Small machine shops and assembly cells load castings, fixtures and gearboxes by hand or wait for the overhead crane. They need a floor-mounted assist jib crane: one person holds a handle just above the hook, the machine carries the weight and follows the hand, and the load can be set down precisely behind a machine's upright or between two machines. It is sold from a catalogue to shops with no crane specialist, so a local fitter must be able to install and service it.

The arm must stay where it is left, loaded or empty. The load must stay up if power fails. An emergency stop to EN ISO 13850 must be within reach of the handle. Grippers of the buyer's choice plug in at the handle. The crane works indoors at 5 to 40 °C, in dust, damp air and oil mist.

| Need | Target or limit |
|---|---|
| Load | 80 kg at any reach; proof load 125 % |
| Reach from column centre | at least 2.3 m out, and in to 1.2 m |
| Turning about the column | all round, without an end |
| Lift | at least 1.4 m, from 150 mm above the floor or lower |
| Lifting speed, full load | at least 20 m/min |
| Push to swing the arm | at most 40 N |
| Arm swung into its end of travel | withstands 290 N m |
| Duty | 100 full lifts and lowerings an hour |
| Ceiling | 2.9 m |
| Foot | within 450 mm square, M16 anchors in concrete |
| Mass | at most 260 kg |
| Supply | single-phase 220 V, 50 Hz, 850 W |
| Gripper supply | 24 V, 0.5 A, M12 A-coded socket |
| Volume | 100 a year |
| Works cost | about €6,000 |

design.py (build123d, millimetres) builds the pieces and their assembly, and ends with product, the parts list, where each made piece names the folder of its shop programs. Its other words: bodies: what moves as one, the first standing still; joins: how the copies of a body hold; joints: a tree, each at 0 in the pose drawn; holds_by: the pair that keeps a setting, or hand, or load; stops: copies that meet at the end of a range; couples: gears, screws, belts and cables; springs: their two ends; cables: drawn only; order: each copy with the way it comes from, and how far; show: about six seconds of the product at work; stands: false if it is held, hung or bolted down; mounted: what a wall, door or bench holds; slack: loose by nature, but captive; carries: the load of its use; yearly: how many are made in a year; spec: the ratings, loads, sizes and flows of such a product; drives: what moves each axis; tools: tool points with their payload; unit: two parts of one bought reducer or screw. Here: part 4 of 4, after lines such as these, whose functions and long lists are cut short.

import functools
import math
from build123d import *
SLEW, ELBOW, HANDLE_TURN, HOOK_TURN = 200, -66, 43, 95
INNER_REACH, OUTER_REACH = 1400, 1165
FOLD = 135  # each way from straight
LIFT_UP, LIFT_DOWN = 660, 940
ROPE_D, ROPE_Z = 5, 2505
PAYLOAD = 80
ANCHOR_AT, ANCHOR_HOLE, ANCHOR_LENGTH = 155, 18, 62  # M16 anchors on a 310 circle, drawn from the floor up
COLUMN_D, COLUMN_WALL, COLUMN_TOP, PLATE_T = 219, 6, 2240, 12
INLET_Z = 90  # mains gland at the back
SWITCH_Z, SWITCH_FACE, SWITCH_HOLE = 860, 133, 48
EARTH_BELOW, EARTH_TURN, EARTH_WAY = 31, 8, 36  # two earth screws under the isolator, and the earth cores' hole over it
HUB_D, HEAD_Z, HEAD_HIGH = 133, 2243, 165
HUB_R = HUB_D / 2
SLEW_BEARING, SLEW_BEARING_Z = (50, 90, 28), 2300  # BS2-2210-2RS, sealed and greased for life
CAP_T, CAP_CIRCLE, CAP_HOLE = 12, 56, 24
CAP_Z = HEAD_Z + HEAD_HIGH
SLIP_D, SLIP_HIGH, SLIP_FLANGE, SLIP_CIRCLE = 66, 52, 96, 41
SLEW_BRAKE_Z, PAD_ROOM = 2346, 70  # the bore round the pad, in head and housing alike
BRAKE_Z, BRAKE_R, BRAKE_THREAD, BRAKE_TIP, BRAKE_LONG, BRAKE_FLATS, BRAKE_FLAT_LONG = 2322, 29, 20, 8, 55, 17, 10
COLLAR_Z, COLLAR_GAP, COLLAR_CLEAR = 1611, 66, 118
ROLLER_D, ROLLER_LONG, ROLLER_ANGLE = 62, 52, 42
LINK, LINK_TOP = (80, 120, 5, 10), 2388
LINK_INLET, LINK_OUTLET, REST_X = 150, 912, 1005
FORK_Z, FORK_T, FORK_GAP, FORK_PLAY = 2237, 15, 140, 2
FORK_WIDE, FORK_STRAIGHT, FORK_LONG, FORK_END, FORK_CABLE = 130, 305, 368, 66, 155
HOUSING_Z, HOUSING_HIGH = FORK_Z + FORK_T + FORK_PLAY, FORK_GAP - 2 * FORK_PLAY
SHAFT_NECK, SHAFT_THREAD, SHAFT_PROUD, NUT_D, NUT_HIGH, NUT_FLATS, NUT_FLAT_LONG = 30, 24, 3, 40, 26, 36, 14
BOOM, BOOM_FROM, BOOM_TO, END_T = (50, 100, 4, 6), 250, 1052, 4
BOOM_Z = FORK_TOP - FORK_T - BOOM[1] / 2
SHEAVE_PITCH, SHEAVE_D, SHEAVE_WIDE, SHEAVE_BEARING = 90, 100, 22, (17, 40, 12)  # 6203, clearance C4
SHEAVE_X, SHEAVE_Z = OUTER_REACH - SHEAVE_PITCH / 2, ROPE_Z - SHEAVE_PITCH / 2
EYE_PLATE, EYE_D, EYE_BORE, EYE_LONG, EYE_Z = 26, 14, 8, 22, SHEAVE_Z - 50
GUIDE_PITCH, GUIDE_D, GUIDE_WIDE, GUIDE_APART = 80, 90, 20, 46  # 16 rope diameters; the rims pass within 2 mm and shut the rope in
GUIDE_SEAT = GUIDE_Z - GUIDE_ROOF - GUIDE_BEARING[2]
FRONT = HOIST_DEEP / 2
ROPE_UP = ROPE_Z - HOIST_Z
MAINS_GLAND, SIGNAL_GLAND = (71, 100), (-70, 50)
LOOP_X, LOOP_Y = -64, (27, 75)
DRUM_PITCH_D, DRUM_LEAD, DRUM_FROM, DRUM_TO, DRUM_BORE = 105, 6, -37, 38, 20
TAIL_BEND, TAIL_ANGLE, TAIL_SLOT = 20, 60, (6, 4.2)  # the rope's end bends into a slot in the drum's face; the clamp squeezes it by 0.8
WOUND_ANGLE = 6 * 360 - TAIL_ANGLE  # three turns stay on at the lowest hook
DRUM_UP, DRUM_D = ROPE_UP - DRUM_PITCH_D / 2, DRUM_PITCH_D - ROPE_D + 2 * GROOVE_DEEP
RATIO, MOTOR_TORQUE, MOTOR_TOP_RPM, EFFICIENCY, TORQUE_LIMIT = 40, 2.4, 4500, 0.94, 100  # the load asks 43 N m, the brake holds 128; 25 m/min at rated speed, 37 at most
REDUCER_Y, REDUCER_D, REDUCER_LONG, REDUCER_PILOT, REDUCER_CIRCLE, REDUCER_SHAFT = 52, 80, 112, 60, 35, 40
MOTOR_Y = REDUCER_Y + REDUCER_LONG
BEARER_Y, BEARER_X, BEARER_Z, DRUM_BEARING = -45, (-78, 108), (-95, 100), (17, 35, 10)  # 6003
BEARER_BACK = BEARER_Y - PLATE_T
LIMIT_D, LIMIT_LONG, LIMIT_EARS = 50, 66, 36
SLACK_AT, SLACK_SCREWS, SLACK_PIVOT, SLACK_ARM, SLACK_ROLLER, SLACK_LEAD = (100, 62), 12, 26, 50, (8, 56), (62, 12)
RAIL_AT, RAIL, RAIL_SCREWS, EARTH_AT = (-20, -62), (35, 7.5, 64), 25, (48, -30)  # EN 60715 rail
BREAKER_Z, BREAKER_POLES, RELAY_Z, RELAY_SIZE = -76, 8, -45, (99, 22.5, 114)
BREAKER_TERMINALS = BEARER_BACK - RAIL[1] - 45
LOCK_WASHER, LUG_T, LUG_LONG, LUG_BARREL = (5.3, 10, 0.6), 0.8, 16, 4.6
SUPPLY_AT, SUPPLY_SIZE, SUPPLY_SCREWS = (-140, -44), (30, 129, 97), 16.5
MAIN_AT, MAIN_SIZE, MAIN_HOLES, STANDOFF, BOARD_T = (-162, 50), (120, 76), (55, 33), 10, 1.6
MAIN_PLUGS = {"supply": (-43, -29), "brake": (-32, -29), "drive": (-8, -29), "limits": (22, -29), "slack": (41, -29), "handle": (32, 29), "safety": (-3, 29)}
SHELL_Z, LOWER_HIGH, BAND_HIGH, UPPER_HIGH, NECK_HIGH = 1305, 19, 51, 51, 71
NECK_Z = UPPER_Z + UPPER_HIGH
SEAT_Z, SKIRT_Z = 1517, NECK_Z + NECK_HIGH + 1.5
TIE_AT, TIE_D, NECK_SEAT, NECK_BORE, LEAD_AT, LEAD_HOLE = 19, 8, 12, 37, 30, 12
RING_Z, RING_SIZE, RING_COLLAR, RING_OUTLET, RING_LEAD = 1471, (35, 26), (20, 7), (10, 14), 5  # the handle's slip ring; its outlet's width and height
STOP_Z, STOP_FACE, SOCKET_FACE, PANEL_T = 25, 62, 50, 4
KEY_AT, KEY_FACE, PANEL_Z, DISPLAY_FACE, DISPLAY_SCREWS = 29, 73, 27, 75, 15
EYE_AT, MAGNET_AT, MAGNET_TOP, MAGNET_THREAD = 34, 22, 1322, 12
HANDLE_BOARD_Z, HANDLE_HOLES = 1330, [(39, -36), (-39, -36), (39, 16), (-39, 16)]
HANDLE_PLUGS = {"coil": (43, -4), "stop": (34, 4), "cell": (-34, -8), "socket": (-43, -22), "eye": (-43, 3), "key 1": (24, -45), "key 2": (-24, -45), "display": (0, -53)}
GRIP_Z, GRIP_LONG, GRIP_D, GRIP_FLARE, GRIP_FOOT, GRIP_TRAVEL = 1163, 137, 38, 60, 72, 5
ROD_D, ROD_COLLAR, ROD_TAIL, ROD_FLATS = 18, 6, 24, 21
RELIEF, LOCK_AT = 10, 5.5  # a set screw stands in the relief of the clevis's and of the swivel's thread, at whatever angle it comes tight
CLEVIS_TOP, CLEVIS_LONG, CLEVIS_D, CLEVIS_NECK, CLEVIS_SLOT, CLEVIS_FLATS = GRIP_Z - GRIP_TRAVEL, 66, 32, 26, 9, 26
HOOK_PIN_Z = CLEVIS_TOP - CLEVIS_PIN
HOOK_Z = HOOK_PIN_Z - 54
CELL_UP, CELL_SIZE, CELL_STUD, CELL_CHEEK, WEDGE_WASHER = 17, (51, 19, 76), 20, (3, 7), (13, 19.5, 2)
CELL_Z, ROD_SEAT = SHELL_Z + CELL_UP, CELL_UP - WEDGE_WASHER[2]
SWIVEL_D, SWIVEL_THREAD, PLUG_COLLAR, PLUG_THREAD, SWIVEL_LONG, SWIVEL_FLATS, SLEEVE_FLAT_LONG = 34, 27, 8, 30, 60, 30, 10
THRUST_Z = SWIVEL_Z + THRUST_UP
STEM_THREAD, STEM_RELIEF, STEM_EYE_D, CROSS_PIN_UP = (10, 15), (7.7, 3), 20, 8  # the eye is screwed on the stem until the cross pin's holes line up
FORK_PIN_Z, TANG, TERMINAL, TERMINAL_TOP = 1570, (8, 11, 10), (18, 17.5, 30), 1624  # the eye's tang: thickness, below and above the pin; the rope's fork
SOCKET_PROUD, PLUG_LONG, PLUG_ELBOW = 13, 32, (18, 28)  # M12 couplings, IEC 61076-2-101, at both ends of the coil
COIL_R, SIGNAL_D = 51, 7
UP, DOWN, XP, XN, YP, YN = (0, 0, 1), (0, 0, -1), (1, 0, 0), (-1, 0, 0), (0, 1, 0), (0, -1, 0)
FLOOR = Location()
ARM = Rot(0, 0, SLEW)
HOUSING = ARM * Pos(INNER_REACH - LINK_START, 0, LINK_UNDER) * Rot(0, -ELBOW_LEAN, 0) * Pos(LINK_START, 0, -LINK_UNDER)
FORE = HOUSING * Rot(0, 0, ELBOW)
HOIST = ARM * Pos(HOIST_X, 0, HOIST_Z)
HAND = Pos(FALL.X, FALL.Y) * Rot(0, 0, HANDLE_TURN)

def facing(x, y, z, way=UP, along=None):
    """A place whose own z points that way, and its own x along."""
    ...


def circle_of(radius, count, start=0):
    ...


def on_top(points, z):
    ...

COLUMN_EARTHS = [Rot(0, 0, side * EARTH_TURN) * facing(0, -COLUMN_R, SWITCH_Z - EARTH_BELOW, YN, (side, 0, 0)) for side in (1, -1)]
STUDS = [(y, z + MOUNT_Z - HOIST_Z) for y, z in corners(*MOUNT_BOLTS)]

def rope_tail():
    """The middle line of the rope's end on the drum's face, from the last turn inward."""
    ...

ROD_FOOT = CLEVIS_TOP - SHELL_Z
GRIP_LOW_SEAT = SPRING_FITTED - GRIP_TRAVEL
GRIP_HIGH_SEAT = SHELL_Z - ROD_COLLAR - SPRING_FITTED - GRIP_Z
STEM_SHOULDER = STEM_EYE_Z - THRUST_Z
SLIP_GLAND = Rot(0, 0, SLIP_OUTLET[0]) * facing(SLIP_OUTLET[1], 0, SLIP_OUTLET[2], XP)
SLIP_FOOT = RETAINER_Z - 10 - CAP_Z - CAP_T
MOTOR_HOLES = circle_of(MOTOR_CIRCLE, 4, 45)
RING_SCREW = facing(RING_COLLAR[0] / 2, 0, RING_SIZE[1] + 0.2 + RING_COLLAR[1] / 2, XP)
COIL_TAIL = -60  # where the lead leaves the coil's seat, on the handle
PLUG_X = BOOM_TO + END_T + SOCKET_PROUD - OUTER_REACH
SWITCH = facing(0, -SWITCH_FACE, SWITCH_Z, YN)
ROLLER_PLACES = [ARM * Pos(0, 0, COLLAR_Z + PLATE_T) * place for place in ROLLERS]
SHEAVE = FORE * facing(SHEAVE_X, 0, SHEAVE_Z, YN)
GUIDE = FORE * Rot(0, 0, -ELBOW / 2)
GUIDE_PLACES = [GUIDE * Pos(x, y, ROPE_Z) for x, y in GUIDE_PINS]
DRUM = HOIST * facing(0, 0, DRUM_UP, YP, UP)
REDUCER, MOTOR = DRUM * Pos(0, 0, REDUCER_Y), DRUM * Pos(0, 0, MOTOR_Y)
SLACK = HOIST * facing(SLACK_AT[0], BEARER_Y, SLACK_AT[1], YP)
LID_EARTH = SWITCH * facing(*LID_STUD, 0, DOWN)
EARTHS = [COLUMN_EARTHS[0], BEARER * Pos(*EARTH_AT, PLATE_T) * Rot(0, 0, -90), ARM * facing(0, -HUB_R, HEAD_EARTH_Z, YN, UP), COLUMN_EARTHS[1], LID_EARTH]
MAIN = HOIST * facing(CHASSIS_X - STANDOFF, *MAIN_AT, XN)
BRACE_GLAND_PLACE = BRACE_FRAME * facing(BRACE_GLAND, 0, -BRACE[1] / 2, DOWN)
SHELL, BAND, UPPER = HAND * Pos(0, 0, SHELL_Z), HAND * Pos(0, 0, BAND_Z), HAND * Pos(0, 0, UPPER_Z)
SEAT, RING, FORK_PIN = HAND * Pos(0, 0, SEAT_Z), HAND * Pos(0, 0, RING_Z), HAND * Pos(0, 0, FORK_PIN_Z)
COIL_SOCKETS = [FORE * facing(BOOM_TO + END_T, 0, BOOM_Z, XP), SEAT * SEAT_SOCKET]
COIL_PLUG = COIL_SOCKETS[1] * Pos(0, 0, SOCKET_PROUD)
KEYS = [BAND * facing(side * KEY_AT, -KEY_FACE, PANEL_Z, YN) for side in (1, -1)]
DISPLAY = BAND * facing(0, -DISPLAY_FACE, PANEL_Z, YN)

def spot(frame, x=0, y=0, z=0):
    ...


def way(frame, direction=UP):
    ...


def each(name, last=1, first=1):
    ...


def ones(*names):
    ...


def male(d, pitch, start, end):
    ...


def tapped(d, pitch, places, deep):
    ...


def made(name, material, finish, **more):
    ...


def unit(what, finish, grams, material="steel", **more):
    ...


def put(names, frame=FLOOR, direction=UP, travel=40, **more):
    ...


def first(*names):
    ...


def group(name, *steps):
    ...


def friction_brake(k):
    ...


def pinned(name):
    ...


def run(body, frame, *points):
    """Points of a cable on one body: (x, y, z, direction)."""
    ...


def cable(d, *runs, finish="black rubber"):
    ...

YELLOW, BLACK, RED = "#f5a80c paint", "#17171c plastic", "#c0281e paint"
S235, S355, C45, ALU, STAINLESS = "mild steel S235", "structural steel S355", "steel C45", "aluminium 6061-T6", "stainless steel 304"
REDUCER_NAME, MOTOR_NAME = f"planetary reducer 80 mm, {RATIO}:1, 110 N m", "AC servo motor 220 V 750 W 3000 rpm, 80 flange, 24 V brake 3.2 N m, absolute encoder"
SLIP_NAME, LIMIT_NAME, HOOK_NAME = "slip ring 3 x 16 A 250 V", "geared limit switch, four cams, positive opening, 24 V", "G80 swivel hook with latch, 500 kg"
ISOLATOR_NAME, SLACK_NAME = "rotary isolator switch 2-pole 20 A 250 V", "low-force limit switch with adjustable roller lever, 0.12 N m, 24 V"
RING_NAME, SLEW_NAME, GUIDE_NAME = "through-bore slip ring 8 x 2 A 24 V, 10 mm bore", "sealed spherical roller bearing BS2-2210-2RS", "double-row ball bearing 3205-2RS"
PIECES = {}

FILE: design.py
for name in ("Base plate", "Gusset", "Column cap", "Switch box", "Collar top", "Collar bottom", "Collar rib", "Hoist saddle", "Hoist plate", "Root plate", "Tip plate", "Doubler plate", "Cheek", "Eye plate"):
    PIECES |= made(name, S235, YELLOW)
for name in ("Column", "Upper column", "Slew head", "Inner link", "Link stub", "Elbow stub", "Post", "Brace", "Elbow housing", "Upper fork", "Lower fork", "Outer link", "Doubler"):
    PIECES |= made(name, S355, YELLOW)
for name, material, finish, *threads in [
    ("Track band", S355, "steel"), ("Switch lid", STAINLESS, "stainless steel"), ("Pivot pin", C45, "blackened steel"), ("Bearing retainer", S235, "zinc steel"),
    ("Head cap", ALU, "aluminium"), ("Friction pad", "phenolic laminate", "#6b4423 plastic"), ("Friction screw", C45, "blackened steel", male(BRAKE_THREAD, 1.5, BRAKE_LONG, 0)),
    ("Slew sleeve", C45, "blackened steel"), ("Brake sleeve", C45, "blackened steel"), ("Collar roller", "alloy steel 42CrMo4", "steel"), ("Eccentric sleeve", C45, "blackened steel"), ("Roller spacer", C45, "blackened steel"), ("Hoist spacer", ALU, "aluminium"), ("Spacer strap", ALU, "aluminium"),
    ("Elbow shaft", C45, "blackened steel", male(SHAFT_THREAD, 1.5, -2, 1 - NUT_HIGH)), ("Elbow spacer", C45, "blackened steel"),
    ("Elbow nut", C45, "blackened steel", *tapped(SHAFT_THREAD, 1.5, [FLOOR], NUT_HIGH)),
    ("Rope eye", "acetal (POM)", BLACK), ("Sheave", "PA6", "#ece8d8 plastic"), ("Sheave axle", C45, "zinc steel"), ("Sheave spacer", ALU, "aluminium"), ("Keeper sleeve", ALU, "aluminium"),
    ("Guide post", C45, "chrome"), ("Guide hub", C45, "blackened steel"), ("Guide cover", S235, "blackened steel"),
    ("Guide axle", C45, "zinc steel"), ("Guide sheave", "PA6", "#ece8d8 plastic"), ("Nylon cap", "PA6", "#ece8d8 plastic"),
    ("Hoist body", "aluminium A356", "#17171c paint", *tapped(12, 1.75, [facing(FRONT, y, z, XP) for y, z in STUDS], 20)), ("Near cover", "ABS V0", "#191a2b plastic"), ("Far cover", "ABS V0", "#191a2b plastic"), ("Rope nose", "PETG", BLACK),
    ("Drum", C45, "blackened steel"), ("Rope clamp", S235, "zinc steel"), ("Drum stub", C45, "blackened steel"), ("Drum stay", ALU, "aluminium"), ("Rope guard", "acetal (POM)", "white plastic"), ("Bearing plate", ALU, "aluminium"),
    ("Near chassis", "galvanised steel DX51D", "zinc steel"), ("Far chassis", "galvanised steel DX51D", "zinc steel"), ("Main board", "FR4", "green plastic"), ("Handle board", "FR4", "green plastic"),
    ("Lower shell", "PETG", "#f5b81c plastic"), ("Head band", "PETG", BLACK), ("Upper shell", "PETG", "#f5b81c plastic"), ("Handle neck", "PETG", BLACK), ("Head tie", ALU, "aluminium"),
    ("Load rod", "alloy steel 42CrMo4", "zinc steel", male(16, 2, ROD_FOOT - RELIEF, ROD_FOOT - ROD_TAIL), male(12, 1.75, ROD_SEAT + 3, ROD_SEAT + CELL_STUD)),
    ("Clevis", "alloy steel 42CrMo4", RED, *tapped(16, 2, [FLOOR], ROD_TAIL + 4)),
    ("Grip", "acetal (POM)", "#242329 plastic", *tapped(5, 0.8, [Pos(0, -MAGNET_AT, GRIP_LONG)], MAGNET_THREAD + 1)), ("Magnet pin", "brass C360", "brass", male(5, 0.8, -1.5, -MAGNET_THREAD)),
    ("Upper grip spring", STAINLESS, "stainless steel"), ("Lower grip spring", STAINLESS, "stainless steel"),
    ("Swivel plug", "alloy steel 42CrMo4", "blackened steel", male(SWIVEL_THREAD, 1.5, PLUG_COLLAR + RELIEF, PLUG_COLLAR + PLUG_THREAD), male(12, 1.75, -3, -CELL_STUD)),
    ("Swivel sleeve", "alloy steel 42CrMo4", "blackened steel", *tapped(SWIVEL_THREAD, 1.5, [facing(0, 0, 0, DOWN)], PLUG_THREAD + 3)),
    ("Swivel stem", "alloy steel 42CrMo4", "blackened steel", male(STEM_THREAD[0], 1.5, STEM_SHOULDER, STEM_SHOULDER + STEM_THREAD[1])),
    ("Stem eye", "alloy steel 42CrMo4", "blackened steel", *tapped(STEM_THREAD[0], 1.5, [facing(0, 0, 0, DOWN)], STEM_THREAD[1] + 3)), ("Coil seat", ALU, "black paint"),
]:
    PIECES |= made(name, material, finish, **({"threads": threads} if threads else {}))
PIECES["Slew head"]["threads"] = tapped(BRAKE_THREAD, 1.5, [facing(0, -HUB_R, SLEW_BRAKE_Z - HEAD_Z, YN)], HUB_R - PAD_ROOM / 2)
PIECES["Elbow housing"]["threads"] = tapped(BRAKE_THREAD, 1.5, [facing(HUB_R, 0, BRAKE_Z - HOUSING_Z, XP)], HUB_R - PAD_ROOM / 2)
PIECES |= {name: {"bought": what} for name, what in {
    "Levelling screw": "ISO4026 M16x20", "Lid screw": "ISO7380 M4x8", "Isolator screw": "ISO7380 M4x12", "Isolator nut": "ISO4032 M4",
    "Earth screw": "ISO4762 M5x10", "Earth stud": "STUD M5x10", "Earth nut": "ISO4032 M5", "Eye clip": "DIN6799 12", "Hub screw": "ISO7380 M8x12", "Swivel lock screw": "ISO4026 M4x4",
    "Pivot screw": "ISO4762 M8x25", "Retainer screw": "ISO4762 M6x16", "Head screw": "ISO10642 M6x20",
    "Roller bearing inner": "BEARING 6005", "Roller bearing outer": "BEARING 6005", "Roller bolt": "ISO4017 M12x90",
    "Hoist stud": "ROD M12x95", "Hoist washer": "ISO7089 M12", "Hoist nut": "ISO7040 M12", "Nut lock screw": "ISO4026 M5x8",
    "Sheave bearing inner": "BEARING 6203", "Sheave bearing outer": "BEARING 6203", "Axle washer": "ISO7089 M12", "Axle nut": "ISO7040 M12",
    "Rope keeper": "ISO7380 M6x70", "Keeper nut": "ISO7040 M6", "Guide screw": "ISO10642 M6x25", "Guide cover screw": "ISO4762 M4x12", "Guide bolt": "ISO4762 M10x35", "Nylon cap screw": "ISO4762 M5x20",
    "Reducer screw": "ISO4762 M6x16", "Motor screw": "ISO4762 M6x20", "Clamp screw": "ISO10642 M5x16", "Drum bearing inner": "BEARING 6003", "Drum bearing outer": "BEARING 6003",
    "Stay screw": "ISO4762 M8x25", "Switch screw": "ISO4762 M4x12", "Slack switch screw": "ISO4762 M4x25", "Chassis screw": "ISO4017 M6x12", "Drive screw": "ISO4762 M4x8", "Clinch nut": "CLINCH M4",
    "Supply screw": "ISO7045 M3x5", "Standoff": "STANDOFF M3x10", "Board screw": "ISO7045 M3x6", "Nose screw": "ISO4762 M5x20", "Rim screw": "ISO7380 M4x8",
    "Lower tie screw": "ISO7380 M4x12", "Upper tie screw": "ISO4762 M4x25", "Handle board screw": "TAPPING 2.9x9.5",
    "Display screw": "TAPPING 2.2x6.5", "Magnet": "MAGNET 6x3", "Clevis lock screw": "ISO4026 M5x6", "Hook washer": "ISO7089 M10",
    "Guide washer": "ISO7089 M10", "Terminal washer": "ISO7089 M8", "Stem set screw": "ISO4026 M4x4",
}.items()}
PIECES |= {
    "Anchor": {"bought": f"ROD M16x{ANCHOR_LENGTH}", "finish": "blackened steel", "hosted": True},
    "Anchor washer": {"bought": "ISO7089 M16", "finish": "blackened steel"}, "Anchor nut": {"bought": "ISO4032 M16", "finish": "blackened steel"},
    "Cable gland": {"bought": "GLAND M16", "finish": BLACK}, "Strap screw": {"bought": "ISO7380 M6x12", "finish": "blackened steel"},
    "Anchor cap": unit("push-on thread protection cap M16", BLACK, 3, "PVC"),
    "Slip ring screw": {"bought": "ISO4762 M5x16", "finish": "zinc steel"}, "Cover screw": {"bought": "ISO7380 M4x25", "finish": "zinc steel"},
    "Grommet": unit("push-in cable grommet for a 12 mm hole", "black rubber", 1, "rubber"),
    "Isolator": unit(ISOLATOR_NAME, "#f2c014 plastic", 130, "PA6"), "Isolator knob": unit(ISOLATOR_NAME, "#d01c20 plastic", 20, "PA6"),
    "Slew bearing inner": unit(SLEW_NAME, "steel", 400), "Slew bearing outer": unit(SLEW_NAME, "steel", 300),
    "Slew circlip": unit("circlip DIN 472 90x3", "blackened steel", 30, "spring steel", flexible=True),
    "Sheave circlip": unit("circlip DIN 472 40x1.75", "blackened steel", 5, "spring steel", flexible=True),
    "Elbow seal": unit("radial shaft seal 55x85x8", "black rubber", 32, "rubber NBR"),
    "Slip ring": unit(SLIP_NAME, BLACK, 320, "PA6"), "Slip ring rotor": unit(SLIP_NAME, "aluminium", 110, "aluminium"),
    "Friction spring": unit("stack of 32 disc springs DIN 2093 A 14, in nested pairs", "blackened steel", 23, "spring steel"),
    "Friction plunger": unit("hardened cylindrical roller DIN 5402 14x20", "steel", 24),
    "Jam nut": {"bought": f"ISO4035 M{BRAKE_THREAD}x1.5", "finish": "blackened steel"},
    "Stop pin": unit("hardened pull-out dowel pin ISO 8735 16x24", "steel", 34),
    "Lead grip": unit("strain relief bushing for 5 mm cable", BLACK, 1, "PA6"), "Breaker rail": unit("top-hat rail EN 60715 35x7.5", "zinc steel", 22),
    "Roller shim": unit("laminated shim 13x28x2", "steel", 7), "Elbow shim": unit("pack of shim rings DIN 988 40x50", "steel", 5),
    "Brake seal": unit("radial shaft seal 50x72x8", "black rubber", 22, "rubber NBR"),
    "Elbow bearing cup": unit("tapered roller bearing 30208", "steel", 140), "Elbow bearing cone": unit("tapered roller bearing 30208", "steel", 280),
    "Guide bearing inner": unit(GUIDE_NAME, "steel", 70), "Guide bearing outer": unit(GUIDE_NAME, "steel", 110),
    "Hub washer": unit("extra large washer ISO 7094 M8", "zinc steel", 13),
    "Reducer": unit(REDUCER_NAME, "aluminium", 2000, threads=tapped(6, 1, [facing(x, y, 0, DOWN) for x, y in circle_of(REDUCER_CIRCLE, 4, 45)] + on_top(MOTOR_HOLES, REDUCER_LONG), 14)),
    "Reducer output": unit(REDUCER_NAME, "steel", 650), "Reducer input": unit(REDUCER_NAME, "steel", 250),

    "Servo motor": unit(MOTOR_NAME, "black paint", 2400), "Motor rotor": unit(MOTOR_NAME, "steel", 600),
    "Limit switch": unit(LIMIT_NAME, "#f2c014 plastic", 190, "PA6"), "Limit switch rotor": unit(LIMIT_NAME, "steel", 40),
    "Slack switch": unit(SLACK_NAME, BLACK, 55, "PA6"), "Slack lever": unit(SLACK_NAME, "steel", 20),
    "Earth lug": unit("crimp ring terminal M5, 1.5 mm2", "zinc steel", 1, "copper"), "Earth lock washer": unit("serrated lock washer DIN 6798 A 5.3", "zinc steel", 0.3, "spring steel"),
    "Nylon cap washer": unit("large washer ISO 7093 M5", "zinc steel", 1.5),
    "Breaker": unit("circuit breaker 2-pole C10 230 V", "white plastic", 220, "PA6"),
    "Safety relay": unit("safety relay 24 V, two channels with cross-fault detection and monitored reset, two instant and two delayed contacts", "#f2c014 plastic", 235, "PA6"),
    "Servo drive": unit("servo drive 220 V 750 W, 5.5 A, 16.9 A peak, with safe torque off, limit inputs and brake output", "dark grey plastic", 1100, "PC-ABS V0"),
    "Braking resistor": unit("braking resistor 50 ohm 100 W, aluminium housed", "aluminium", 240, "aluminium"),
    "Power supply": unit("power supply 230 V to 24 V 100 W", "aluminium", 340, "aluminium", threads=tapped(3, 0.5, [facing(0, y, 0, DOWN) for y in (SUPPLY_SCREWS, -SUPPLY_SCREWS)], 4)),
    "Coiled cable": unit("retractile PUR cable 8 x AWG 24, 7 mm, with M12 plug", "black rubber", 400, "TPU", flexible=True,
                         threads=[{"male": True, "d": 12, "pitch": 1, "from": [PLUG_X, 0, BOOM_Z], "to": [PLUG_X - 7, 0, BOOM_Z]}]),
    "Coil plug": unit("angled plug M12, 8-pole, 30 V 2 A", BLACK, 20, "PA6", threads=[male(12, 1, 0, -7)]),
    "Coil socket": unit("front-mounted socket M12, 8-pole, 30 V 2 A", "steel", 20, "brass", threads=[male(16, 1.5, 0, -8), *tapped(12, 1, [Pos(0, 0, SOCKET_PROUD)], 8)]),
    "Handle slip ring": unit(RING_NAME, BLACK, 30, "PA6"), "Handle slip rotor": unit(RING_NAME, "aluminium", 20, "aluminium", threads=tapped(4, 0.7, [RING_SCREW], 5)),
    "Rope terminal": unit("swaged fork terminal for 5 mm wire rope, 8 mm pin", "stainless steel", 60, "stainless steel 316"),
    "Terminal pin": unit("clevis pin ISO 2341 B 8x24", "stainless steel", 13, "stainless steel 316"), "Terminal split pin": unit("split pin ISO 1234 2x12", "stainless steel", 0.3, STAINLESS, flexible=True),
    "Hook pin": unit("clevis pin ISO 2341 B 10x35", "zinc steel", 29), "Hook split pin": unit("split pin ISO 1234 3.2x18", "zinc steel", 1.1, flexible=True),
    "Cross pin": unit("spring pin ISO 8752 3x20", "blackened steel", 0.7, "spring steel"), "Cell washer": unit("pair of wedge-lock washers M12, DIN 25201", "zinc steel", 3),
    "Thrust bearing cage": unit("thrust ball bearing 51100", "steel", 13), "Thrust bearing race": unit("thrust ball bearing 51100", "steel", 7),
    "Load cell": unit("S-beam load cell 200 kg, M12", "stainless steel", 480, threads=tapped(12, 1.75, [Pos(0, 0, CELL_SIZE[2]), facing(0, 0, 0, DOWN)], 21)),
    "Stop button": unit("emergency stop button 16 mm, latching, two normally closed contacts, 24 V", "#d01c20 plastic", 18, "PA6", threads=[male(16, 1, 0, -14)]),
    "Tool socket": unit("panel socket M12 A-coded, 24 V 0.5 A", "blackened steel", 20, "brass", threads=[male(16, 1.5, 0, -14)]),
    "Key": unit("push button 12 mm, 24 V", BLACK, 6, "PA6", threads=[male(12, 1, 0, -10)]),
    "Display": unit("OLED panel display 0.9 inch, 5 V", "#0c0f14 plastic", 6, "PC"),
    "Hand sensor": unit("infrared reflex sensor M8, 5 V", BLACK, 5, "brass", threads=[male(8, 1, -1.6, -20)]),
    **{name: unit(f"panel nut M{d} x {pitch}", "brass", 2 if d > 12 else 1, "brass", threads=tapped(d, pitch, [facing(0, 0, 0, DOWN)], high))
       for name, d, pitch, high in (("Stop button nut", 16, 1, 3), ("Socket nut", 16, 1.5, 3), ("Key nut", 12, 1, 2), ("Sensor nut", 8, 1, 3))},
    "Hook eye": unit(HOOK_NAME, RED, 95), "Hook": unit(HOOK_NAME, RED, 200),
}

DRUM_STEP = math.pi * DRUM_PITCH_D / 360  # mm of rope a degree
DRUM_SPEED = MOTOR_TOP_RPM * 6 / RATIO
GUIDES = [f"guide sheave {k}" for k in (1, 2)]
SHEAVE_COPIES = ["Sheave-1", *each("Guide sheave", 2)]
NYLON_SET, EARTH_SET = ("Nylon cap", "Nylon cap washer", "Nylon cap screw"), ("Earth lock washer", "Earth lug", "Earth screw")

BODIES = {
    "column": ones("Base plate"),
    "isolator knob": ones("Isolator knob"),
    "inner arm": ones(
        "Slew head", "Slew bearing outer", "Slew circlip", "Elbow stub", "Link stub", "Head cap", "Slip ring", "Inner link", "Post", "Brace", "Collar top", "Collar bottom", "Hoist plate", "Elbow housing",
        "Hoist body", "Reducer", "Servo motor", "Drum bearing outer", "Bearing plate", "Rope guard", "Limit switch", "Slack switch", "Breaker", "Breaker rail", "Near chassis", "Far chassis", "Servo drive", "Braking resistor",
        "Power supply", "Main board", "Rope nose", "Near cover", "Far cover", "Safety relay", "Spacer strap", *NYLON_SET,
    ) + [copy for name, count in {
        "Head screw": 4, "Slip ring screw": 4, "Strap screw": 2, "Friction pad": 2, "Friction plunger": 2, "Friction spring": 2, "Friction screw": 2, "Jam nut": 2, "Collar rib": 2, "Eccentric sleeve": 2, "Roller bearing inner": 4, "Roller shim": 2, "Roller spacer": 2, "Roller bolt": 2,
        "Hoist saddle": 2, "Hoist spacer": 2, "Hoist stud": 4, "Hoist washer": 4, "Hoist nut": 4, "Elbow bearing cup": 2, "Elbow seal": 2, "Brake seal": 2, "Grommet": 3, "Reducer screw": 4, "Motor screw": 4, "Drum stay": 3,
        "Stay screw": 6, "Switch screw": 4, "Slack switch screw": 2, "Chassis screw": 6, "Drive screw": 4, "Clinch nut": 8, "Supply screw": 2, "Standoff": 4, "Board screw": 4, "Nose screw": 2, "Cover screw": 4, "Rim screw": 4,
    }.items() for copy in each(name, count)] + each("Cable gland", 4, 2) + [copy for name in EARTH_SET for copy in each(name, 3, 2)],
    "slack lever": ones("Slack lever"),
    **{f"collar roller {k}": [f"Collar roller-{k}", *each("Roller bearing outer", 2 * k, 2 * k - 1)] for k in (1, 2)},
    "outer arm": ones(
        "Outer link", "Doubler", "Upper fork", "Lower fork", "Root plate", "Tip plate", "Doubler plate", "Elbow shaft", "Elbow spacer", "Elbow nut", "Nut lock screw", "Stop pin", "Brake sleeve", "Sheave bearing inner",
        "Sheave axle", "Axle washer", "Axle nut", "Rope keeper", "Keeper sleeve", "Keeper nut", "Guide post", "Guide bearing inner", "Hub washer", "Hub screw", "Coiled cable", "Eye plate", "Rope eye", "Eye clip", "Elbow shim", "Coil socket",
    ) + each("Cheek", 2) + each("Elbow bearing cone", 2) + each("Sheave spacer", 2) + each("Guide screw", 4) + each("Cable gland", 6, 5),
    "guide head": ones("Guide hub", "Guide bearing outer", "Guide cover") + each("Guide cover screw", 4) + each("Guide axle", 2) + each("Sheave bearing inner", 3, 2) + each("Guide washer", 2) + each("Guide bolt", 2),
    **{body: [f"Guide sheave-{k}", f"Sheave bearing outer-{k + 1}", f"Sheave circlip-{k + 1}"] for k, body in enumerate(GUIDES, 1)},
    "sheave": ones("Sheave", "Sheave bearing outer", "Sheave circlip"),
    "drum": ones("Drum", "Reducer output", "Drum stub", "Drum bearing inner", "Limit switch rotor", "Rope clamp") + each("Clamp screw", 4),
    "rotor": ones("Motor rotor", "Reducer input"),
    "rope end": ones("Rope terminal", "Terminal pin", "Terminal washer", "Terminal split pin"),
    "stem": ones("Stem eye", "Cross pin", "Swivel stem", "Thrust bearing cage", "Handle slip rotor", "Coil seat", "Coil plug") + ["Coil socket-2"] + each("Stem set screw", 2),
    "handle": ones(
        "Load rod", "Thrust bearing race", "Swivel sleeve", "Swivel plug", "Load cell", "Lower shell", "Head band", "Upper shell", "Handle neck", "Handle board", "Stop button",
        "Tool socket", "Stop button nut", "Socket nut", "Sensor nut", "Display", "Hand sensor", "Clevis", "Clevis lock screw", "Hook pin", "Hook washer", "Hook split pin", "Swivel lock screw", "Handle slip ring", "Lead grip", "Upper grip spring", "Lower grip spring",
    ) + each("Cell washer", 2) + each("Head tie", 4) + each("Lower tie screw", 4) + each("Upper tie screw", 4) + each("Handle board screw", 4) + each("Key", 2) + each("Key nut", 2) + each("Display screw", 2),
    "grip": ones("Grip", "Magnet pin", "Magnet"),
    "hook eye": ones("Hook eye"),
    "hook": ones("Hook"),
}

WELDS = [  # MIG fillets; their beads are not drawn
    ("Base plate-1", ["Column-1", *each("Gusset", 4)]), ("Column-1", [*each("Gusset", 4), *ones("Track band", "Switch box")]), ("Upper column-1", ones("Track band", "Column cap")),
    ("Link stub-1", ones("Slew head", "Inner link")), ("Elbow stub-1", ones("Elbow housing", "Inner link")),
    ("Inner link-1", ones("Post", "Brace")), ("Post-1", ones("Brace", "Collar top")), ("Collar top-1", each("Collar rib", 2)), ("Collar bottom-1", each("Collar rib", 2)),
    ("Slew head-1", each("Hoist saddle", 2)), ("Hoist plate-1", each("Hoist saddle", 2)),
    ("Outer link-1", [*ones("Doubler", "Upper fork", "Root plate", "Tip plate"), *each("Cheek", 2)]), ("Doubler-1", ones("Lower fork", "Doubler plate", "Root plate")), ("Root plate-1", ones("Upper fork", "Lower fork")),
    ("Eye plate-1", each("Cheek", 2)),
]
PRESSED = [
    ("Slew head-1", ones("Slew bearing outer")), ("Elbow housing-1", each("Elbow bearing cup", 2) + each("Elbow seal", 2) + each("Brake seal", 2)),
    *((f"Collar roller-{k}", each("Roller bearing outer", 2 * k, 2 * k - 1)) for k in (1, 2)),
    ("Guide hub-1", ones("Guide bearing outer")), ("Upper fork-1", ones("Stop pin")), ("Switch box-1", each("Clinch nut", 12, 9)), ("Switch lid-1", ones("Earth stud")),
    *((sheave, [f"Sheave bearing outer-{k}"]) for k, sheave in enumerate(SHEAVE_COPIES, 1)), ("Drum stub-1", ones("Drum", "Drum bearing inner")), ("Bearing plate-1", ones("Drum bearing outer")),
    ("Near chassis-1", each("Clinch nut", 6)), ("Far chassis-1", each("Standoff", 4) + each("Clinch nut", 8, 7)),
    ("Inner link-1", ones("Grommet")), ("Hoist body-1", each("Grommet", 3, 2)), ("Column-1", ["Grommet-4"]), ("Stem eye-1", ones("Cross pin")),
    *((f"Anchor-{k}", [f"Anchor cap-{k}"]) for k in range(1, 5)),
]

# Screws that have no lock nut or lock washer go in with medium threadlocker, except those in plastic and those of the covers.
# Cables go in with the pieces that they join, and have no steps of their own
# The signal cable is drawn in at the tip plate, plain end first, through its glands to the main board's screw plug; the handle's slip ring gets its plug housing inside the crown.
# The rope goes up from the handle through coil, eye, sheaves, nose and the guard's window into the drum's slot. It is clamped through the bearing plate's notch and wound on by the motor; the covers go on last.
ORDER = [
    first("Base plate-1"),
    put("Column-1"), *(put(f"Gusset-{k + 1}", Rot(0, 0, 45 + 90 * k), (1, 0, 1)) for k in range(4)), put("Track band-1"), put("Upper column-1"), put("Column cap-1"),
    group("switch box", first("Switch box-1"), put(each("Clinch nut", 12, 9), direction=YP)), put("@switch box", direction=YN),
    put(each("Anchor", 4), travel=70), put(each("Levelling screw", 4)), put(each("Anchor washer", 4), travel=60), put(each("Anchor nut", 4), travel=60), put(each("Anchor cap", 4)),
    put("Cable gland-1", direction=YP), put("Grommet-4", direction=YN, travel=10),
    *(put(f"{name}-{k}", EARTHS[k - 1], travel=12) for k in (1, 4) for name in EARTH_SET),
    group(
        "switch lid",
        first("Switch lid-1"), put("Earth stud-1", direction=YN), *(put(name, direction=YP) for name in ("Earth lock washer-5", "Earth lug-5", "Earth nut-1")),
        put(ones("Isolator", "Isolator knob"), direction=YN, travel=60), put(each("Isolator screw", 4), direction=YN), put(each("Isolator nut", 4), direction=YP, travel=60),
    ),
    put("@switch lid", direction=YN, travel=60), put(each("Lid screw", 4), direction=YN),
    put("Pivot pin-1"), put(each("Pivot screw", 6), travel=130),
    group(
        "inner arm",
        group("head", first("Slew head-1"), put("Link stub-1", ARM, XP), put(each("Hoist saddle", 2), ARM, XN), put("Hoist plate-1", ARM, XN)),
        group("housing", first("Elbow housing-1"), put("Elbow stub-1", ARM, XN)),
        first("Inner link-1"), put("@head", ARM, XN), put("@housing", ARM, XP), put("Post-1", direction=DOWN), put("Collar top-1", direction=DOWN), put("Brace-1", ARM, (1, 0, -1)),
        put(each("Collar rib", 2), direction=DOWN), put("Collar bottom-1", direction=DOWN),
        put(ones("Slew bearing outer", "Slew bearing inner"), direction=DOWN, travel=130), put("Slew circlip-1", direction=DOWN, travel=110),
        put("Brake seal-1", HOUSING, DOWN, 50), put("Brake sleeve-1", HOUSING, travel=120), put("Friction pad-2", HOUSING, travel=100), *friction_brake(2), put("Brake seal-2", HOUSING, travel=50),
        put("Elbow bearing cup-1", HOUSING, DOWN), put("Elbow bearing cup-2", HOUSING), put("Elbow bearing cone-1", HOUSING, DOWN), put("Elbow shim-1", HOUSING), put("Elbow bearing cone-2", HOUSING),
        put("Elbow seal-1", HOUSING, DOWN), put("Elbow seal-2", HOUSING), put("Elbow spacer-1", HOUSING, DOWN),
        put("Grommet-1"), put("Cable gland-4", BRACE_GLAND_PLACE), *(put(name) for name in ones(*NYLON_SET)), *(put(f"{name}-3", ARM, YN) for name in EARTH_SET),
    ),
    put("@inner arm", travel=700), put("Slew sleeve-1", travel=90), put("Bearing retainer-1", travel=60), put(each("Retainer screw", 3), travel=70),
    *(step for k, place in enumerate(ROLLER_PLACES, 1) for step in (
        group(f"roller {k}", first(f"Collar roller-{k}"), put([f"Roller bearing outer-{2 * k - 1}", f"Roller bearing inner-{2 * k - 1}"], direction=DOWN), put(f"Roller spacer-{k}", travel=60),
              put([f"Roller bearing outer-{2 * k}", f"Roller bearing inner-{2 * k}"]), put(f"Eccentric sleeve-{k}", direction=DOWN, travel=80)),
        put(f"@roller {k}", ARM, (0.3, 3 - 2 * k, 0), 100), put(f"Roller shim-{k}", ARM, (0.3, 3 - 2 * k, 0), 60),
    )),
    put(each("Roller bolt", 2), travel=100), put("Friction pad-1", travel=90), *friction_brake(1),
    put("Head cap-1"), put(each("Head screw", 4)), put(ones("Slip ring", "Slip ring rotor"), travel=80), put(each("Slip ring screw", 4), travel=70),
    group(
        "outer arm",
        first("Outer link-1"), put("Doubler-1", FORE, DOWN), put("Doubler plate-1", FORE, (1, 0, -1)), put("Root plate-1", FORE, XN), put("Tip plate-1", FORE, XP),
        put("Upper fork-1", FORE), put("Lower fork-1", FORE, DOWN), put("Cheek-1", FORE, YP), put("Cheek-2", FORE, YN), put("Eye plate-1", FORE, XP, 60), put("Rope eye-1", FORE, travel=130), put("Eye clip-1", FORE, XP),
        put("Cable gland-5", FORE, DOWN), put("Cable gland-6", FORE, XN), put("Coil socket-1", FORE, XP),
    ),
    put("@outer arm", FORE, XP, 160), put("Elbow shaft-1", FORE, travel=210), put("Elbow nut-1", FORE, DOWN), put("Nut lock screw-1", FORE, YN), put("Stop pin-1", FORE),
    put("Guide post-1", FORE), put(each("Guide screw", 4), FORE, travel=90),
    group("guide hub", first("Guide hub-1"), put(ones("Guide bearing outer", "Guide bearing inner"), FORE, DOWN), put("Guide cover-1", FORE, DOWN), put(each("Guide cover screw", 4), FORE, DOWN)),
    put("@guide hub", FORE), put("Hub washer-1", FORE), put("Hub screw-1", FORE), put(each("Guide axle", 2), FORE),
    *(step for k, body in enumerate(GUIDES, 1) for step in (
        group(body, first(f"Guide sheave-{k}"), put([f"Sheave bearing outer-{k + 1}", f"Sheave bearing inner-{k + 1}"], FORE, DOWN), put(f"Sheave circlip-{k + 1}", FORE, DOWN)), put(f"@{body}", FORE),
    )),
    put(each("Guide washer", 2), FORE), put(each("Guide bolt", 2), FORE),
    group("sheave", first("Sheave-1"), put(ones("Sheave bearing outer", "Sheave bearing inner"), SHEAVE), put("Sheave circlip-1", SHEAVE), put("Sheave spacer-1", SHEAVE, DOWN), put("Sheave spacer-2", SHEAVE)),
    put("@sheave", FORE, travel=130), put("Sheave axle-1", SHEAVE, DOWN, 100), put("Axle washer-1", SHEAVE), put("Axle nut-1", SHEAVE),
    put("Keeper sleeve-1", FORE), put("Rope keeper-1", SHEAVE, DOWN, 80), put("Keeper nut-1", SHEAVE),
    group(
        "hoist",
        first("Hoist body-1"), put(each("Hoist stud", 4), HOIST, XP), put(each("Cable gland", 3, 2), HOIST, XP), put(each("Grommet", 3, 2), direction=DOWN),
        put(each("Drum stay", 3), HOIST, YN, 150), put(each("Stay screw", 3), HOIST, YP, 80),
        put(ones("Reducer", "Reducer output", "Reducer input"), HOIST, YP, 100), put(each("Reducer screw", 4), HOIST, YN, 170),
        put(ones("Servo motor", "Motor rotor"), HOIST, YP, 60), put(each("Motor screw", 4), HOIST, YP, 160),
        group("drum", first("Drum-1"), put("Drum stub-1", HOIST, YN)), put("@drum", HOIST, YN, 150), put("Rope guard-1", HOIST, YN, 150),
        group("bearing plate", first("Bearing plate-1"), put(ones("Drum bearing outer", "Drum bearing inner"), HOIST, YP), put(ones("Slack switch", "Slack lever"), HOIST, YP), put(each("Slack switch screw", 2), HOIST, YP)),
        put("@bearing plate", HOIST, YN, 150), put(each("Stay screw", 6, 4), HOIST, YN, 80),
        put(ones("Limit switch", "Limit switch rotor"), HOIST, YN, 60), put("Breaker rail-1", HOIST, YN, 60), put(each("Switch screw", 4), HOIST, YN, 90), put("Breaker-1", HOIST, YN, 60), put("Safety relay-1", HOIST, YN, 60),
        *(put(f"{name}-2", HOIST, YN, 60) for name in EARTH_SET),
        group("near chassis", first("Near chassis-1"), put(each("Clinch nut", 4), HOIST, XP), put(each("Clinch nut", 6, 5), HOIST, XN),
              put("Servo drive-1", HOIST, XN), put("Braking resistor-1", HOIST, XN), put(each("Drive screw", 4), HOIST, XN, 160)),
        put("@near chassis", HOIST, YP, 260), put(each("Chassis screw", 3), HOIST, YP, 260),
        group("far chassis", first("Far chassis-1"), put(each("Standoff", 4), HOIST, XP), put(each("Clinch nut", 8, 7), HOIST, XN)), put("@far chassis", HOIST, YN, 60), put(each("Chassis screw", 6, 4), HOIST, YN, 200),
        {"put": ["Power supply-1"], "path": [[8 * v for v in way(HOIST, XN)], [180 * v for v in way(HOIST, YN)]]},
        put(each("Supply screw", 2), HOIST, XP), put("Main board-1", HOIST, XN, 20), put(each("Board screw", 4), HOIST, XN, 20),
        put("Rope nose-1", HOIST, XP, 90), put(each("Nose screw", 2), HOIST, XP), put(each("Hoist spacer", 2), HOIST, XP, 90), put("Spacer strap-1", direction=DOWN), put(each("Strap screw", 2), direction=DOWN),
    ),
    put("@hoist", ARM, XN, 60), put(each("Hoist washer", 4), ARM, XP, 21), put(each("Hoist nut", 4), ARM, XP, 19),
    put("Coiled cable-1", FORE, XP, 60, in_place="threaded"),
    group(
        "handle",
        first("Lower shell-1"), put("Hand sensor-1", direction=DOWN), put("Sensor nut-1"), put("Cell washer-1"), put("Load cell-1"), put("Load rod-1", direction=DOWN), put("Handle board-1", travel=100), put(each("Handle board screw", 4)),
        group("swivel", first("Swivel sleeve-1"), put(ones("Thrust bearing race", "Thrust bearing cage"), direction=DOWN), put("Swivel stem-1", direction=DOWN, travel=170),
              put("Swivel plug-1", direction=DOWN), put("Swivel lock screw-1", HAND, YP)),
        put("Cell washer-2"), put("@swivel"), put(each("Head tie", 4), travel=160), put(each("Lower tie screw", 4), direction=DOWN),
        group("band", first("Head band-1"), put(each("Key", 2), HAND, YN), put(each("Key nut", 2), HAND, YP, 25), put("Display-1", HAND, YN), put(each("Display screw", 2), HAND, YN)), put("@band", travel=250),
        group("crown", first("Upper shell-1"), put("Lead grip-1", direction=DOWN, travel=60), put("Stop button-1", HAND, YN), put("Stop button nut-1", HAND, YP, 32), put("Tool socket-1", HAND, XN), put("Socket nut-1", HAND, XP, 20)),
        put("@crown", travel=200), put("Handle neck-1", travel=150), put(each("Upper tie screw", 4), travel=110),
        put(ones("Handle slip ring", "Handle slip rotor"), travel=100), put("Stem set screw-1", HAND, XP),
        group("seat", first("Coil seat-1"), put("Coil socket-2")), put("@seat", travel=70), put("Stem set screw-2", HAND, XP),
        put("Stem eye-1"), put("Cross pin-1", HAND, YN), put("Rope terminal-1"), *pinned("Terminal"), put("Coil plug-1"),
        put("Upper grip spring-1", direction=DOWN, travel=170), group("grip", first("Grip-1"), put("Magnet pin-1"), put("Magnet-1")), put("@grip", direction=DOWN, travel=200),
        put("Lower grip spring-1", direction=DOWN, travel=60), put("Clevis-1", direction=DOWN), put("Clevis lock screw-1", HAND, XP),
        put(ones("Hook eye", "Hook"), direction=DOWN), *pinned("Hook"),
    ),
    put("@handle", direction=DOWN, travel=60), {"put": ["Rope clamp-1"], "path": [[0, 0, 7], [90 * v for v in way(HOIST, YN)]]}, put(each("Clamp screw", 4), HOIST, YN, 90),
    put("Near cover-1", HOIST, YP, 240), put("Far cover-1", HOIST, YN, 180), put(each("Cover screw", 4), HOIST, XP), put(each("Rim screw", 4), HOIST, XN),
]

# Electrics.
# 220 V 50 Hz, 8 A (15 A peak), 3 x 1.5 mm2: floor lead > isolator > pivot pin > slip ring > breaker C10 > servo drive and 24 V supply; earth to lugs on column, switch lid, slew head and hoist.
# The earth wires are the mains leads' own cores, and are drawn from the unit where that lead is stripped
# Servo drive > motor (5.5 A, limited to 6.1 A, which is 1.9 kN in the rope; 4 x 1 mm2), encoder lead, braking resistor.
# 24 V, 4.2 A from the supply > main board (fused 2 A) > safety relay; > signal cable, coil and handle slip ring > handle board > tool socket (0.5 A).
# 5 V from a regulator on each board: controllers, RS-485, load cell amplifier, Hall sensor, hand sensor, keys, display.
# Each of the safety relay's two channels runs through one contact of the stop button and one final cam, set 30 mm beyond the working limits; a key on the handle resets it.
# Its instant contact feeds the brake relays and the drive's quick stop; its two delayed ones open safe torque off 0.1 s later, when the brake (30 ms with its zener clamp) holds.
# The motor brake (0.5 A) is fed through two force-guided relays in series. Their coils need the drive's own brake output and the controller's pulses, so a drive trip or a hung controller closes the brake.
# Their break contacts, in series, tell the controller at every stop that both have dropped; if one sticks, the other closes the brake, and the safety relay can't be reset.
# The working cams and the slack switch go straight to the drive's limit inputs; the controller only reads them. It lifts only while the hand sensor sees a hand on the grip.
INNER, OUTER = "inner arm", "outer arm"
main_plug = lambda name, direction: run(INNER, MAIN, (*MAIN_PLUGS[name], BOARD_T, direction))
handle_plug = lambda name: run("handle", HAND, (*HANDLE_PLUGS[name], HANDLE_BOARD_Z + BOARD_T, DOWN))
earth_lug = lambda body, place: run(body, place, (LUG_LONG, 0, LOCK_WASHER[2] + LUG_BARREL / 2, XN))
GUIDE_WRAP = GUIDE_PITCH / 2
WRAP = [(-GUIDE_WRAP * math.sin(a), GUIDE_WRAP * math.cos(a) - GUIDE_APART, ROPE_Z, (math.cos(a), math.sin(a), 0)) for a in (math.radians(k * ELBOW / 2) for k in (-1, 0, 1))]
ROPE_END = [(*tuple(rope_tail() @ t)[:2], DRUM_FROM + TAIL_SLOT[1] / 2, tuple(-(rope_tail() % t))) for t in (1, 0.6, 0.3, 0.15)]
WOUND = [(DRUM_PITCH_D / 2 * math.cos(a), DRUM_PITCH_D / 2 * math.sin(a), DRUM_LEAD * a / 2 / math.pi, (-math.sin(a), math.cos(a), DRUM_LEAD / math.pi / DRUM_PITCH_D)) for a in map(math.radians, range(-WOUND_ANGLE, 1, 30))]
COIL_FOOT = [(r * math.cos(a), r * math.sin(a), SEAT_Z + z, (-math.sin(a), math.cos(a), rise)) for r, a, z, rise in (
    (COIL_R, math.radians(COIL_TAIL), SIGNAL_D / 2 + 0.3, 0), (46, math.radians(COIL_TAIL + 50), SIGNAL_D / 2 + 0.3, 0), (39, math.radians(COIL_TAIL + 100), 9, 0.3), (39, math.radians(COIL_TAIL + 150), 23, 0.4))]

CABLES = [
    cable(ROPE_D, run("drum", DRUM, *ROPE_END, *WOUND), finish="steel"),  # the turns on the drum
    cable(ROPE_D, run(INNER, HOIST, (0, 0, ROPE_UP, XP)), run("guide head", GUIDE, *WRAP),
          run(OUTER, FORE, (SHEAVE_X, 0, ROPE_Z, XP), (SHEAVE_X + SHEAVE_PITCH / 8**0.5, 0, SHEAVE_Z + SHEAVE_PITCH / 8**0.5, (1, 0, -1)), (OUTER_REACH, 0, SHEAVE_Z, DOWN), (OUTER_REACH, 0, EYE_Z, DOWN)),
          run("rope end", HAND, (0, 0, TERMINAL_TOP, DOWN)), finish="dark grey steel"),
    cable(9, run("column", FLOOR, (-330, 640, 4.5, (1, -2, 0)), (-170, 390, 4.5, (1, -1, 0)), (-40, 300, 5, (1, -1, 0)), (0, 205, 60, (0, -1, 1)), (0, 140, INLET_Z, YN), (0, 95, INLET_Z, YN),
                 (0, 30, 160, UP), (0, -20, 780, UP), (0, -89, SWITCH_Z - 8, YN))),
    cable(9, run("column", FLOOR, (0, -89, SWITCH_Z + 8, YP), (0, 0, 960, UP), (0, 0, CAP_Z + CAP_T + SLIP_FOOT, UP))),
    *(cable(3, run("column", FLOOR, (side * 7, -89, SWITCH_Z - side * 8, YP), (side * 11, -72, SWITCH_Z + 14, UP), (side * 1.7, -95, SWITCH_Z + EARTH_WAY, YN), (side * 1.7, -112, SWITCH_Z + EARTH_WAY, YN),
                   (side * 16, -118.5, SWITCH_Z + EARTH_WAY + 3, (side, 0, 0)), (side * 40, -113, SWITCH_Z + 10, DOWN), (side * 43, -109, SWITCH_Z - 20, DOWN)), earth_lug("column", place), finish="green rubber")
      for side, place in zip((1, -1), COLUMN_EARTHS)),
    cable(3, run("column", COLUMN_EARTHS[0], (LUG_LONG, 0, LOCK_WASHER[2] + LUG_BARREL / 2, XP)), run("column", FLOOR, (42, -116, SWITCH_Z - 22, (0, -0.5, 1)), (35, -121, SWITCH_Z + 14, (-0.2, 0, 1)), (23, -125, SWITCH_Z + 29, (-1, -0.4, 0.1))),
          earth_lug("column", LID_EARTH), finish="green rubber"),  # the lid's bond shares the incoming core's crimp
    cable(3, run(INNER, ARM, (0, -SLIP_D / 2, 2446, YN), (0, -56, 2444, (0, -1, -0.4)), (0, -69.5, 2426, DOWN)), earth_lug(INNER, EARTHS[2]), finish="green rubber"),
    cable(8, run(INNER, ARM * Pos(0, 0, CAP_Z + CAP_T) * SLIP_GLAND, (0, 0, 0, UP)), run(INNER, ARM, (62, 56, 2486, UP), (16, 62, 2530, XN), (-48, 70, 2503, (-1, 0, -0.5))),
          run(INNER, HOIST, (FRONT + 26, *MAINS_GLAND, XN), (108, *MAINS_GLAND, XN), (0, 74, 112, XN), (-85, 85, 50, DOWN), (-88, 85, 0, DOWN), (-86, 52, -34, YN), (-94, -70, -34, YN), (-92, -118, -52, (0.2, -1, -0.5)),
              (-70, -150, BREAKER_Z + BREAKER_POLES, XP), (-52, BREAKER_TERMINALS, BREAKER_Z + BREAKER_POLES, YP))),
    cable(7, run(INNER, HOIST, (-52, BREAKER_TERMINALS, BREAKER_Z - BREAKER_POLES, YN), (-76, -145, -82, XN), (-104, -110, -62, YP), (-100, -60, -46, YP), (-98, 55, -46, YP), (-82, 90, -41, (1, 1, 0)), (-48, 110, -41, XP))),
    cable(6, run(INNER, HOIST, (12, BREAKER_TERMINALS, BREAKER_Z - BREAKER_POLES, YN), (36, -142, -80, XP), (72, -150, -70, XP))),
    cable(3, run(INNER, HOIST, (12, BREAKER_TERMINALS, BREAKER_Z + BREAKER_POLES, YN), (30, -126, -68, XP), (48, -104, -68, YP), (48, -74, -66, YP)), earth_lug(INNER, EARTHS[1]), finish="green rubber"),
    cable(4, run(INNER, HOIST, (72, -195, -10, XN), (45, -200, 30, UP)), main_plug("supply", DOWN)),
    cable(6, run(INNER, HOIST, (16, BEARER_BACK - RAIL[1] - 75, RELAY_Z + RELAY_SIZE[1] / 2, UP), (30, -155, 5, (0.5, -0.4, 1))), main_plug("safety", DOWN)),
    cable(6, main_plug("drive", UP), run(INNER, HOIST, (40, -160, 85, XN), (-60, -140, 70, (-1, 1, -1)), (-100, -70, 0, (0, 1, -0.5)), (-98, 30, -30, YP), (-98, 60, -30, YP), (-85, 150, -36, (0.5, 1, 0)), (-48, 170, -41, XP))),
    cable(4, main_plug("brake", UP), run(INNER, HOIST, (30, -194, 60, (-1, 0, -1)), (-36, -196, -55, (-0.4, 0, -1)), (LOOP_X, -140, -108, YP), (LOOP_X, -20, -110, YP), (LOOP_X, LOOP_Y[0], -130, DOWN), (LOOP_X, LOOP_Y[0], -150, DOWN),
                                      (LOOP_X, sum(LOOP_Y) / 2, -178, YP), (LOOP_X, LOOP_Y[1], -150, UP), (LOOP_X, LOOP_Y[1], -125, UP), (-70, 130, -95, YP), (-90, 225, 0, UP), (-52, MOTOR_Y + 65, DRUM_UP, XP))),
    cable(7, run(INNER, HOIST, (-48, 140, -41, XN), (-76, 150, -10, UP), (-80, 185, 30, UP), (-52, MOTOR_Y + 30, DRUM_UP, XP))),
    cable(5, run(INNER, HOIST, (-48, 230, -41, XN), (-72, 245, -10, UP), (-74, 260, 35, UP), (-52, MOTOR_Y + 100, DRUM_UP, XP))),
    cable(4, run(INNER, HOIST, (60, 215, -16, UP), (60, 215, 10, UP), (82, 215, 34, XP))),
    cable(5, run(INNER, HOIST, (0, BEARER_BACK - LIMIT_LONG, DRUM_UP, YN), (25, -144, 68, XP)), main_plug("limits", DOWN)),
    cable(3, run(INNER, HOIST, (SLACK_AT[0], BEARER_Y + 10, SLACK_AT[1] - 22, DOWN), (80, -26, 16, (-1, 0, -0.5)), (SLACK_LEAD[0], BEARER_Y, SLACK_LEAD[1], YN), (SLACK_LEAD[0], -70, SLACK_LEAD[1], YN), (46, -104, 45, UP)), main_plug("slack", DOWN)),
    cable(SIGNAL_D, main_plug("handle", UP), run(INNER, HOIST, (58, -98, 36, YP), (95, *SIGNAL_GLAND, XP), (FRONT + 26, *SIGNAL_GLAND, XP)),
          run(INNER, ARM, (-30, -80, 2428, XP), (60, -62, 2418, (1, 0.6, 0)), (LINK_INLET - 24, -12, 2416, (1, 0.5, 0)), (LINK_INLET, 0, LINK_TOP + 2, DOWN), (LINK_INLET, 0, 2370, DOWN), (210, 0, 2315, XP), (830, 0, 2315, XP)),
          run(INNER, BRACE_GLAND_PLACE, (0, 0, -50, UP), (0, 0, 26, UP)),
          run(INNER, ARM, (985, -3, 2125, (0.45, -0.05, -1)), (1061, -15, 2024, (1, -0.2, -0.8)), (1190, -48, 1974, (1, -0.28, 0)), (1369, -105, 2062, (1, -0.35, 1.2))),
          run(OUTER, FORE, (FORK_CABLE - 22, -18, FORK_Z - 70, (0.6, 0.5, 1)), (FORK_CABLE, 0, FORK_Z - 26, UP), (FORK_CABLE, 0, FORK_Z + 25, UP), (BOOM_FROM - END_T - 26, 0, BOOM_Z, XP), (BOOM_TO + END_T - 8, 0, BOOM_Z, XP))),
    cable(SIGNAL_D, run("stem", HAND, *COIL_FOOT), run("stem", COIL_PLUG, (0, -PLUG_ELBOW[1], PLUG_ELBOW[0], YP))),
    cable(3, run("stem", COIL_SOCKETS[1], (0, 0, -8, DOWN), (-1, 11, -15.5, (-0.4, 1, 0)), (-14, 19, -15.5, XN)), run("stem", RING, (0, -RING_COLLAR[0] / 2, RING_SCREW.position.Z, YP))),
    cable(RING_LEAD, run("handle", HAND, (RING_SIZE[0] / 2 + 10, 0, RING_Z + RING_OUTLET[1], XP), (46, 0, 1486, XP), (66, 0, 1473, DOWN), (47, 0, 1455, (-1, 0, -0.5)),
                         (LEAD_AT, 0, NECK_Z + 4, DOWN), (LEAD_AT, 0, NECK_Z - 10, DOWN), (LEAD_AT + 3, 0, 1385, DOWN)), handle_plug("coil")),
    cable(3, run("handle", UPPER, (0, -STOP_FACE + 30, STOP_Z, YP), (8, -18, 10, DOWN), (22, -12.3, -10, (1, 0, -1))), handle_plug("stop")),
    cable(3, run("handle", HAND, (-CELL_SIZE[0] / 2, 0, CELL_Z + 38, XN), (-37, -4, CELL_Z + 25, DOWN)), handle_plug("cell")),
    cable(2, run("handle", UPPER, (-SOCKET_FACE + 14, -4, STOP_Z, XP), (-30, -7, 15, DOWN), (-38, -16, -15, DOWN)), handle_plug("socket")),
    cable(2, run("handle", SHELL, (0, EYE_AT, 20, UP), (-18, 34, 45, XN), (-40, 14, 45, (-0.3, -1, 0))), handle_plug("eye")),
    *(cable(2, run("handle", place, (0, 0, -18, DOWN)), run("handle", BAND, (x, -44, PANEL_Z - 8, DOWN)), handle_plug(plug)) for place, x, plug in zip(KEYS, (KEY_AT - 3, 3 - KEY_AT), ("key 1", "key 2"))),
    cable(2, run("handle", DISPLAY, (0, 0, -10, DOWN)), handle_plug("display")),
]

def at_work(seconds, grip=0, drum=0, slew=0, elbow=0, handle=0):
    turned = {"sheave": -drum * DRUM_PITCH_D / SHEAVE_PITCH, "guide head": -elbow / 2, **{body: side * drum * DRUM_PITCH_D / GUIDE_PITCH for body, side in zip(GUIDES, (1, -1))},
              **{f"collar roller {k}": slew * COLUMN_D / ROLLER_D for k in (1, 2)}}
    return {"move": {"grip": grip, "drum": drum, "slew": slew, "elbow": elbow, "handle swivel": handle, **{name: round(angle, 1) for name, angle in turned.items()}}, "seconds": seconds}


product = {
    "name": "Intelligent assist jib crane, 80 kg",
    "yearly": 100,
    "pieces": PIECES,
    "bodies": BODIES,
    "joins": [[one, other, kind] for kind, pairs in (("weld", WELDS), ("press", PRESSED)) for one, others in pairs for other in others] + [
        ["Magnet pin-1", "Magnet-1", "glue"], ["Slew head-1", "Slew circlip-1", "snap"], *([sheave, f"Sheave circlip-{k}", "snap"] for k, sheave in enumerate(SHEAVE_COPIES, 1)),
        ["Upper shell-1", "Lead grip-1", "snap"], ["Breaker rail-1", "Breaker-1", "snap"], ["Breaker rail-1", "Safety relay-1", "snap"],
    ],
    "joints": [
        {"name": "slew", "type": "hinge", "on": "column", "moves": INNER, "at": [0, 0, SLEW_BEARING_Z + SLEW_BEARING[2] / 2], "axis": UP, "holds_by": ["Friction pad-1", "Slew sleeve-1"]},
        {"name": "elbow", "type": "hinge", "on": INNER, "moves": OUTER, "at": spot(FORE, z=BRAKE_Z), "axis": way(FORE), "range": [-FOLD - ELBOW, FOLD - ELBOW], "holds_by": ["Friction pad-2", "Brake sleeve-1"]},
        {"name": "drum", "type": "hinge", "on": INNER, "moves": "drum", "at": spot(DRUM), "axis": way(DRUM), "range": [round(-LIFT_UP / DRUM_STEP), round(LIFT_DOWN / DRUM_STEP)]},
        {"name": "rotor", "type": "hinge", "on": INNER, "moves": "rotor", "at": spot(MOTOR), "axis": way(DRUM)},
        {"name": "lift", "type": "cord", "on": OUTER, "moves": "rope end", "at": spot(FORE, OUTER_REACH, 0, EYE_Z), "axis": DOWN, "range": [-LIFT_UP, LIFT_DOWN]},
        {"name": "handle swing", "type": "hinge", "on": "rope end", "moves": "stem", "at": spot(FORK_PIN), "axis": way(HAND, YP), "range": [-8, 8], "holds_by": "load"},  # the handle hangs on the fork's pin
        {"name": "handle swivel", "type": "hinge", "on": "stem", "moves": "handle", "at": spot(HAND, z=THRUST_Z), "axis": UP},
        {"name": "grip", "type": "slide", "on": "handle", "moves": "grip", "at": spot(HAND, z=GRIP_Z), "axis": UP, "range": [-GRIP_TRAVEL, GRIP_TRAVEL]},
        {"name": "hook swing", "type": "hinge", "on": "handle", "moves": "hook eye", "at": spot(HAND, z=HOOK_PIN_Z), "axis": way(HAND, YP), "slack": True},
        {"name": "hook swivel", "type": "hinge", "on": "hook eye", "moves": "hook", "at": spot(HAND, z=HOOK_Z), "axis": UP},
        {"name": "sheave", "type": "hinge", "on": OUTER, "moves": "sheave", "at": spot(SHEAVE), "axis": way(SHEAVE)},
        *({"name": f"collar roller {k}", "type": "hinge", "on": INNER, "moves": f"collar roller {k}", "at": spot(place, z=COLLAR_GAP / 2), "axis": UP} for k, place in enumerate(ROLLER_PLACES, 1)),
        {"name": "guide head", "type": "hinge", "on": OUTER, "moves": "guide head", "at": spot(GUIDE, z=GUIDE_SEAT), "axis": way(GUIDE)},
        *({"name": body, "type": "hinge", "on": "guide head", "moves": body, "at": spot(place), "axis": way(GUIDE)} for body, place in zip(GUIDES, GUIDE_PLACES)),
        {"name": "slack lever", "type": "hinge", "on": INNER, "moves": "slack lever", "at": spot(SLACK, 0, -SLACK_PIVOT, 10), "axis": way(SLACK), "range": [0, 12], "holds_by": "load"},  # the taut rope holds it down against its own spring
        {"name": "isolator", "type": "hinge", "on": "column", "moves": "isolator knob", "at": spot(SWITCH), "axis": YN, "range": [0, 90], "holds_by": ["Isolator knob-1", "Isolator-1"]},
    ],
    "stops": [
        *({"joint": "elbow", "at": end - ELBOW, "between": ["Stop pin-1", "Elbow housing-1"]} for end in (-FOLD, FOLD)),
        {"joint": "grip", "at": GRIP_TRAVEL, "between": ["Grip-1", "Lower shell-1"]}, {"joint": "grip", "at": -GRIP_TRAVEL, "between": ["Grip-1", "Clevis-1"]},
    ],
    "couples": [
        {"follows": "rotor", "drive": "drum", "ratio": RATIO, "between": ["Reducer input-1", "Reducer output-1"], "unit": True},
        {"follows": "lift", "drive": "drum", "ratio": DRUM_STEP, "drum": "Drum-1"},
    ],
    "drives": [{"joint": "drum", "by": ["Servo motor-1", "Motor rotor-1"], "rated": round(MOTOR_TORQUE * RATIO * EFFICIENCY), "peak": TORQUE_LIMIT, "speed": DRUM_SPEED, "brake": True}],
    "tools": [{"on": "Hook-1", "at": spot(HAND, z=HOOK_Z - 66), "payload_kg": PAYLOAD}],
    "springs": [
        {"copy": "Lower grip spring-1", "from": ["handle", spot(HAND, z=CLEVIS_TOP)], "to": ["grip", spot(HAND, z=GRIP_Z + GRIP_LOW_SEAT)]},
        {"copy": "Upper grip spring-1", "from": ["grip", spot(HAND, z=GRIP_Z + GRIP_HIGH_SEAT)], "to": ["handle", spot(HAND, z=SHELL_Z - ROD_COLLAR)]},
        {"copy": "Coiled cable-1", "from": [OUTER, spot(HAND, z=BOOM_Z)], "to": ["stem", spot(HAND, z=SEAT_Z)]},  # a lead that stretches with the lift and carries no load
    ],
    "cables": CABLES,
    "order": ORDER,
    "show": [
        at_work(1.7, grip=-4, drum=880), at_work(0.4, drum=880, handle=40), at_work(2, grip=4, drum=-180, handle=40),
        at_work(2, drum=-180, slew=60, elbow=140, handle=-30), at_work(1.5, grip=-4, drum=450, slew=60, elbow=140, handle=-30), at_work(1.8),
    ],
    "carries": [{"on": ["Hook-1"], "newtons": round(PAYLOAD * 9.81)}],
    "stands": False,
    "mounted": ["Base plate-1", *each("Anchor", 4)],
    "spec": {"grams": 225000, "volts": 220, "watts": 850, "loads": [{"on": "Hook-1", "newtons": round(1.25 * PAYLOAD * 9.81), "way": DOWN}, {"joint": "elbow", "newton_metres": 290}]},
}
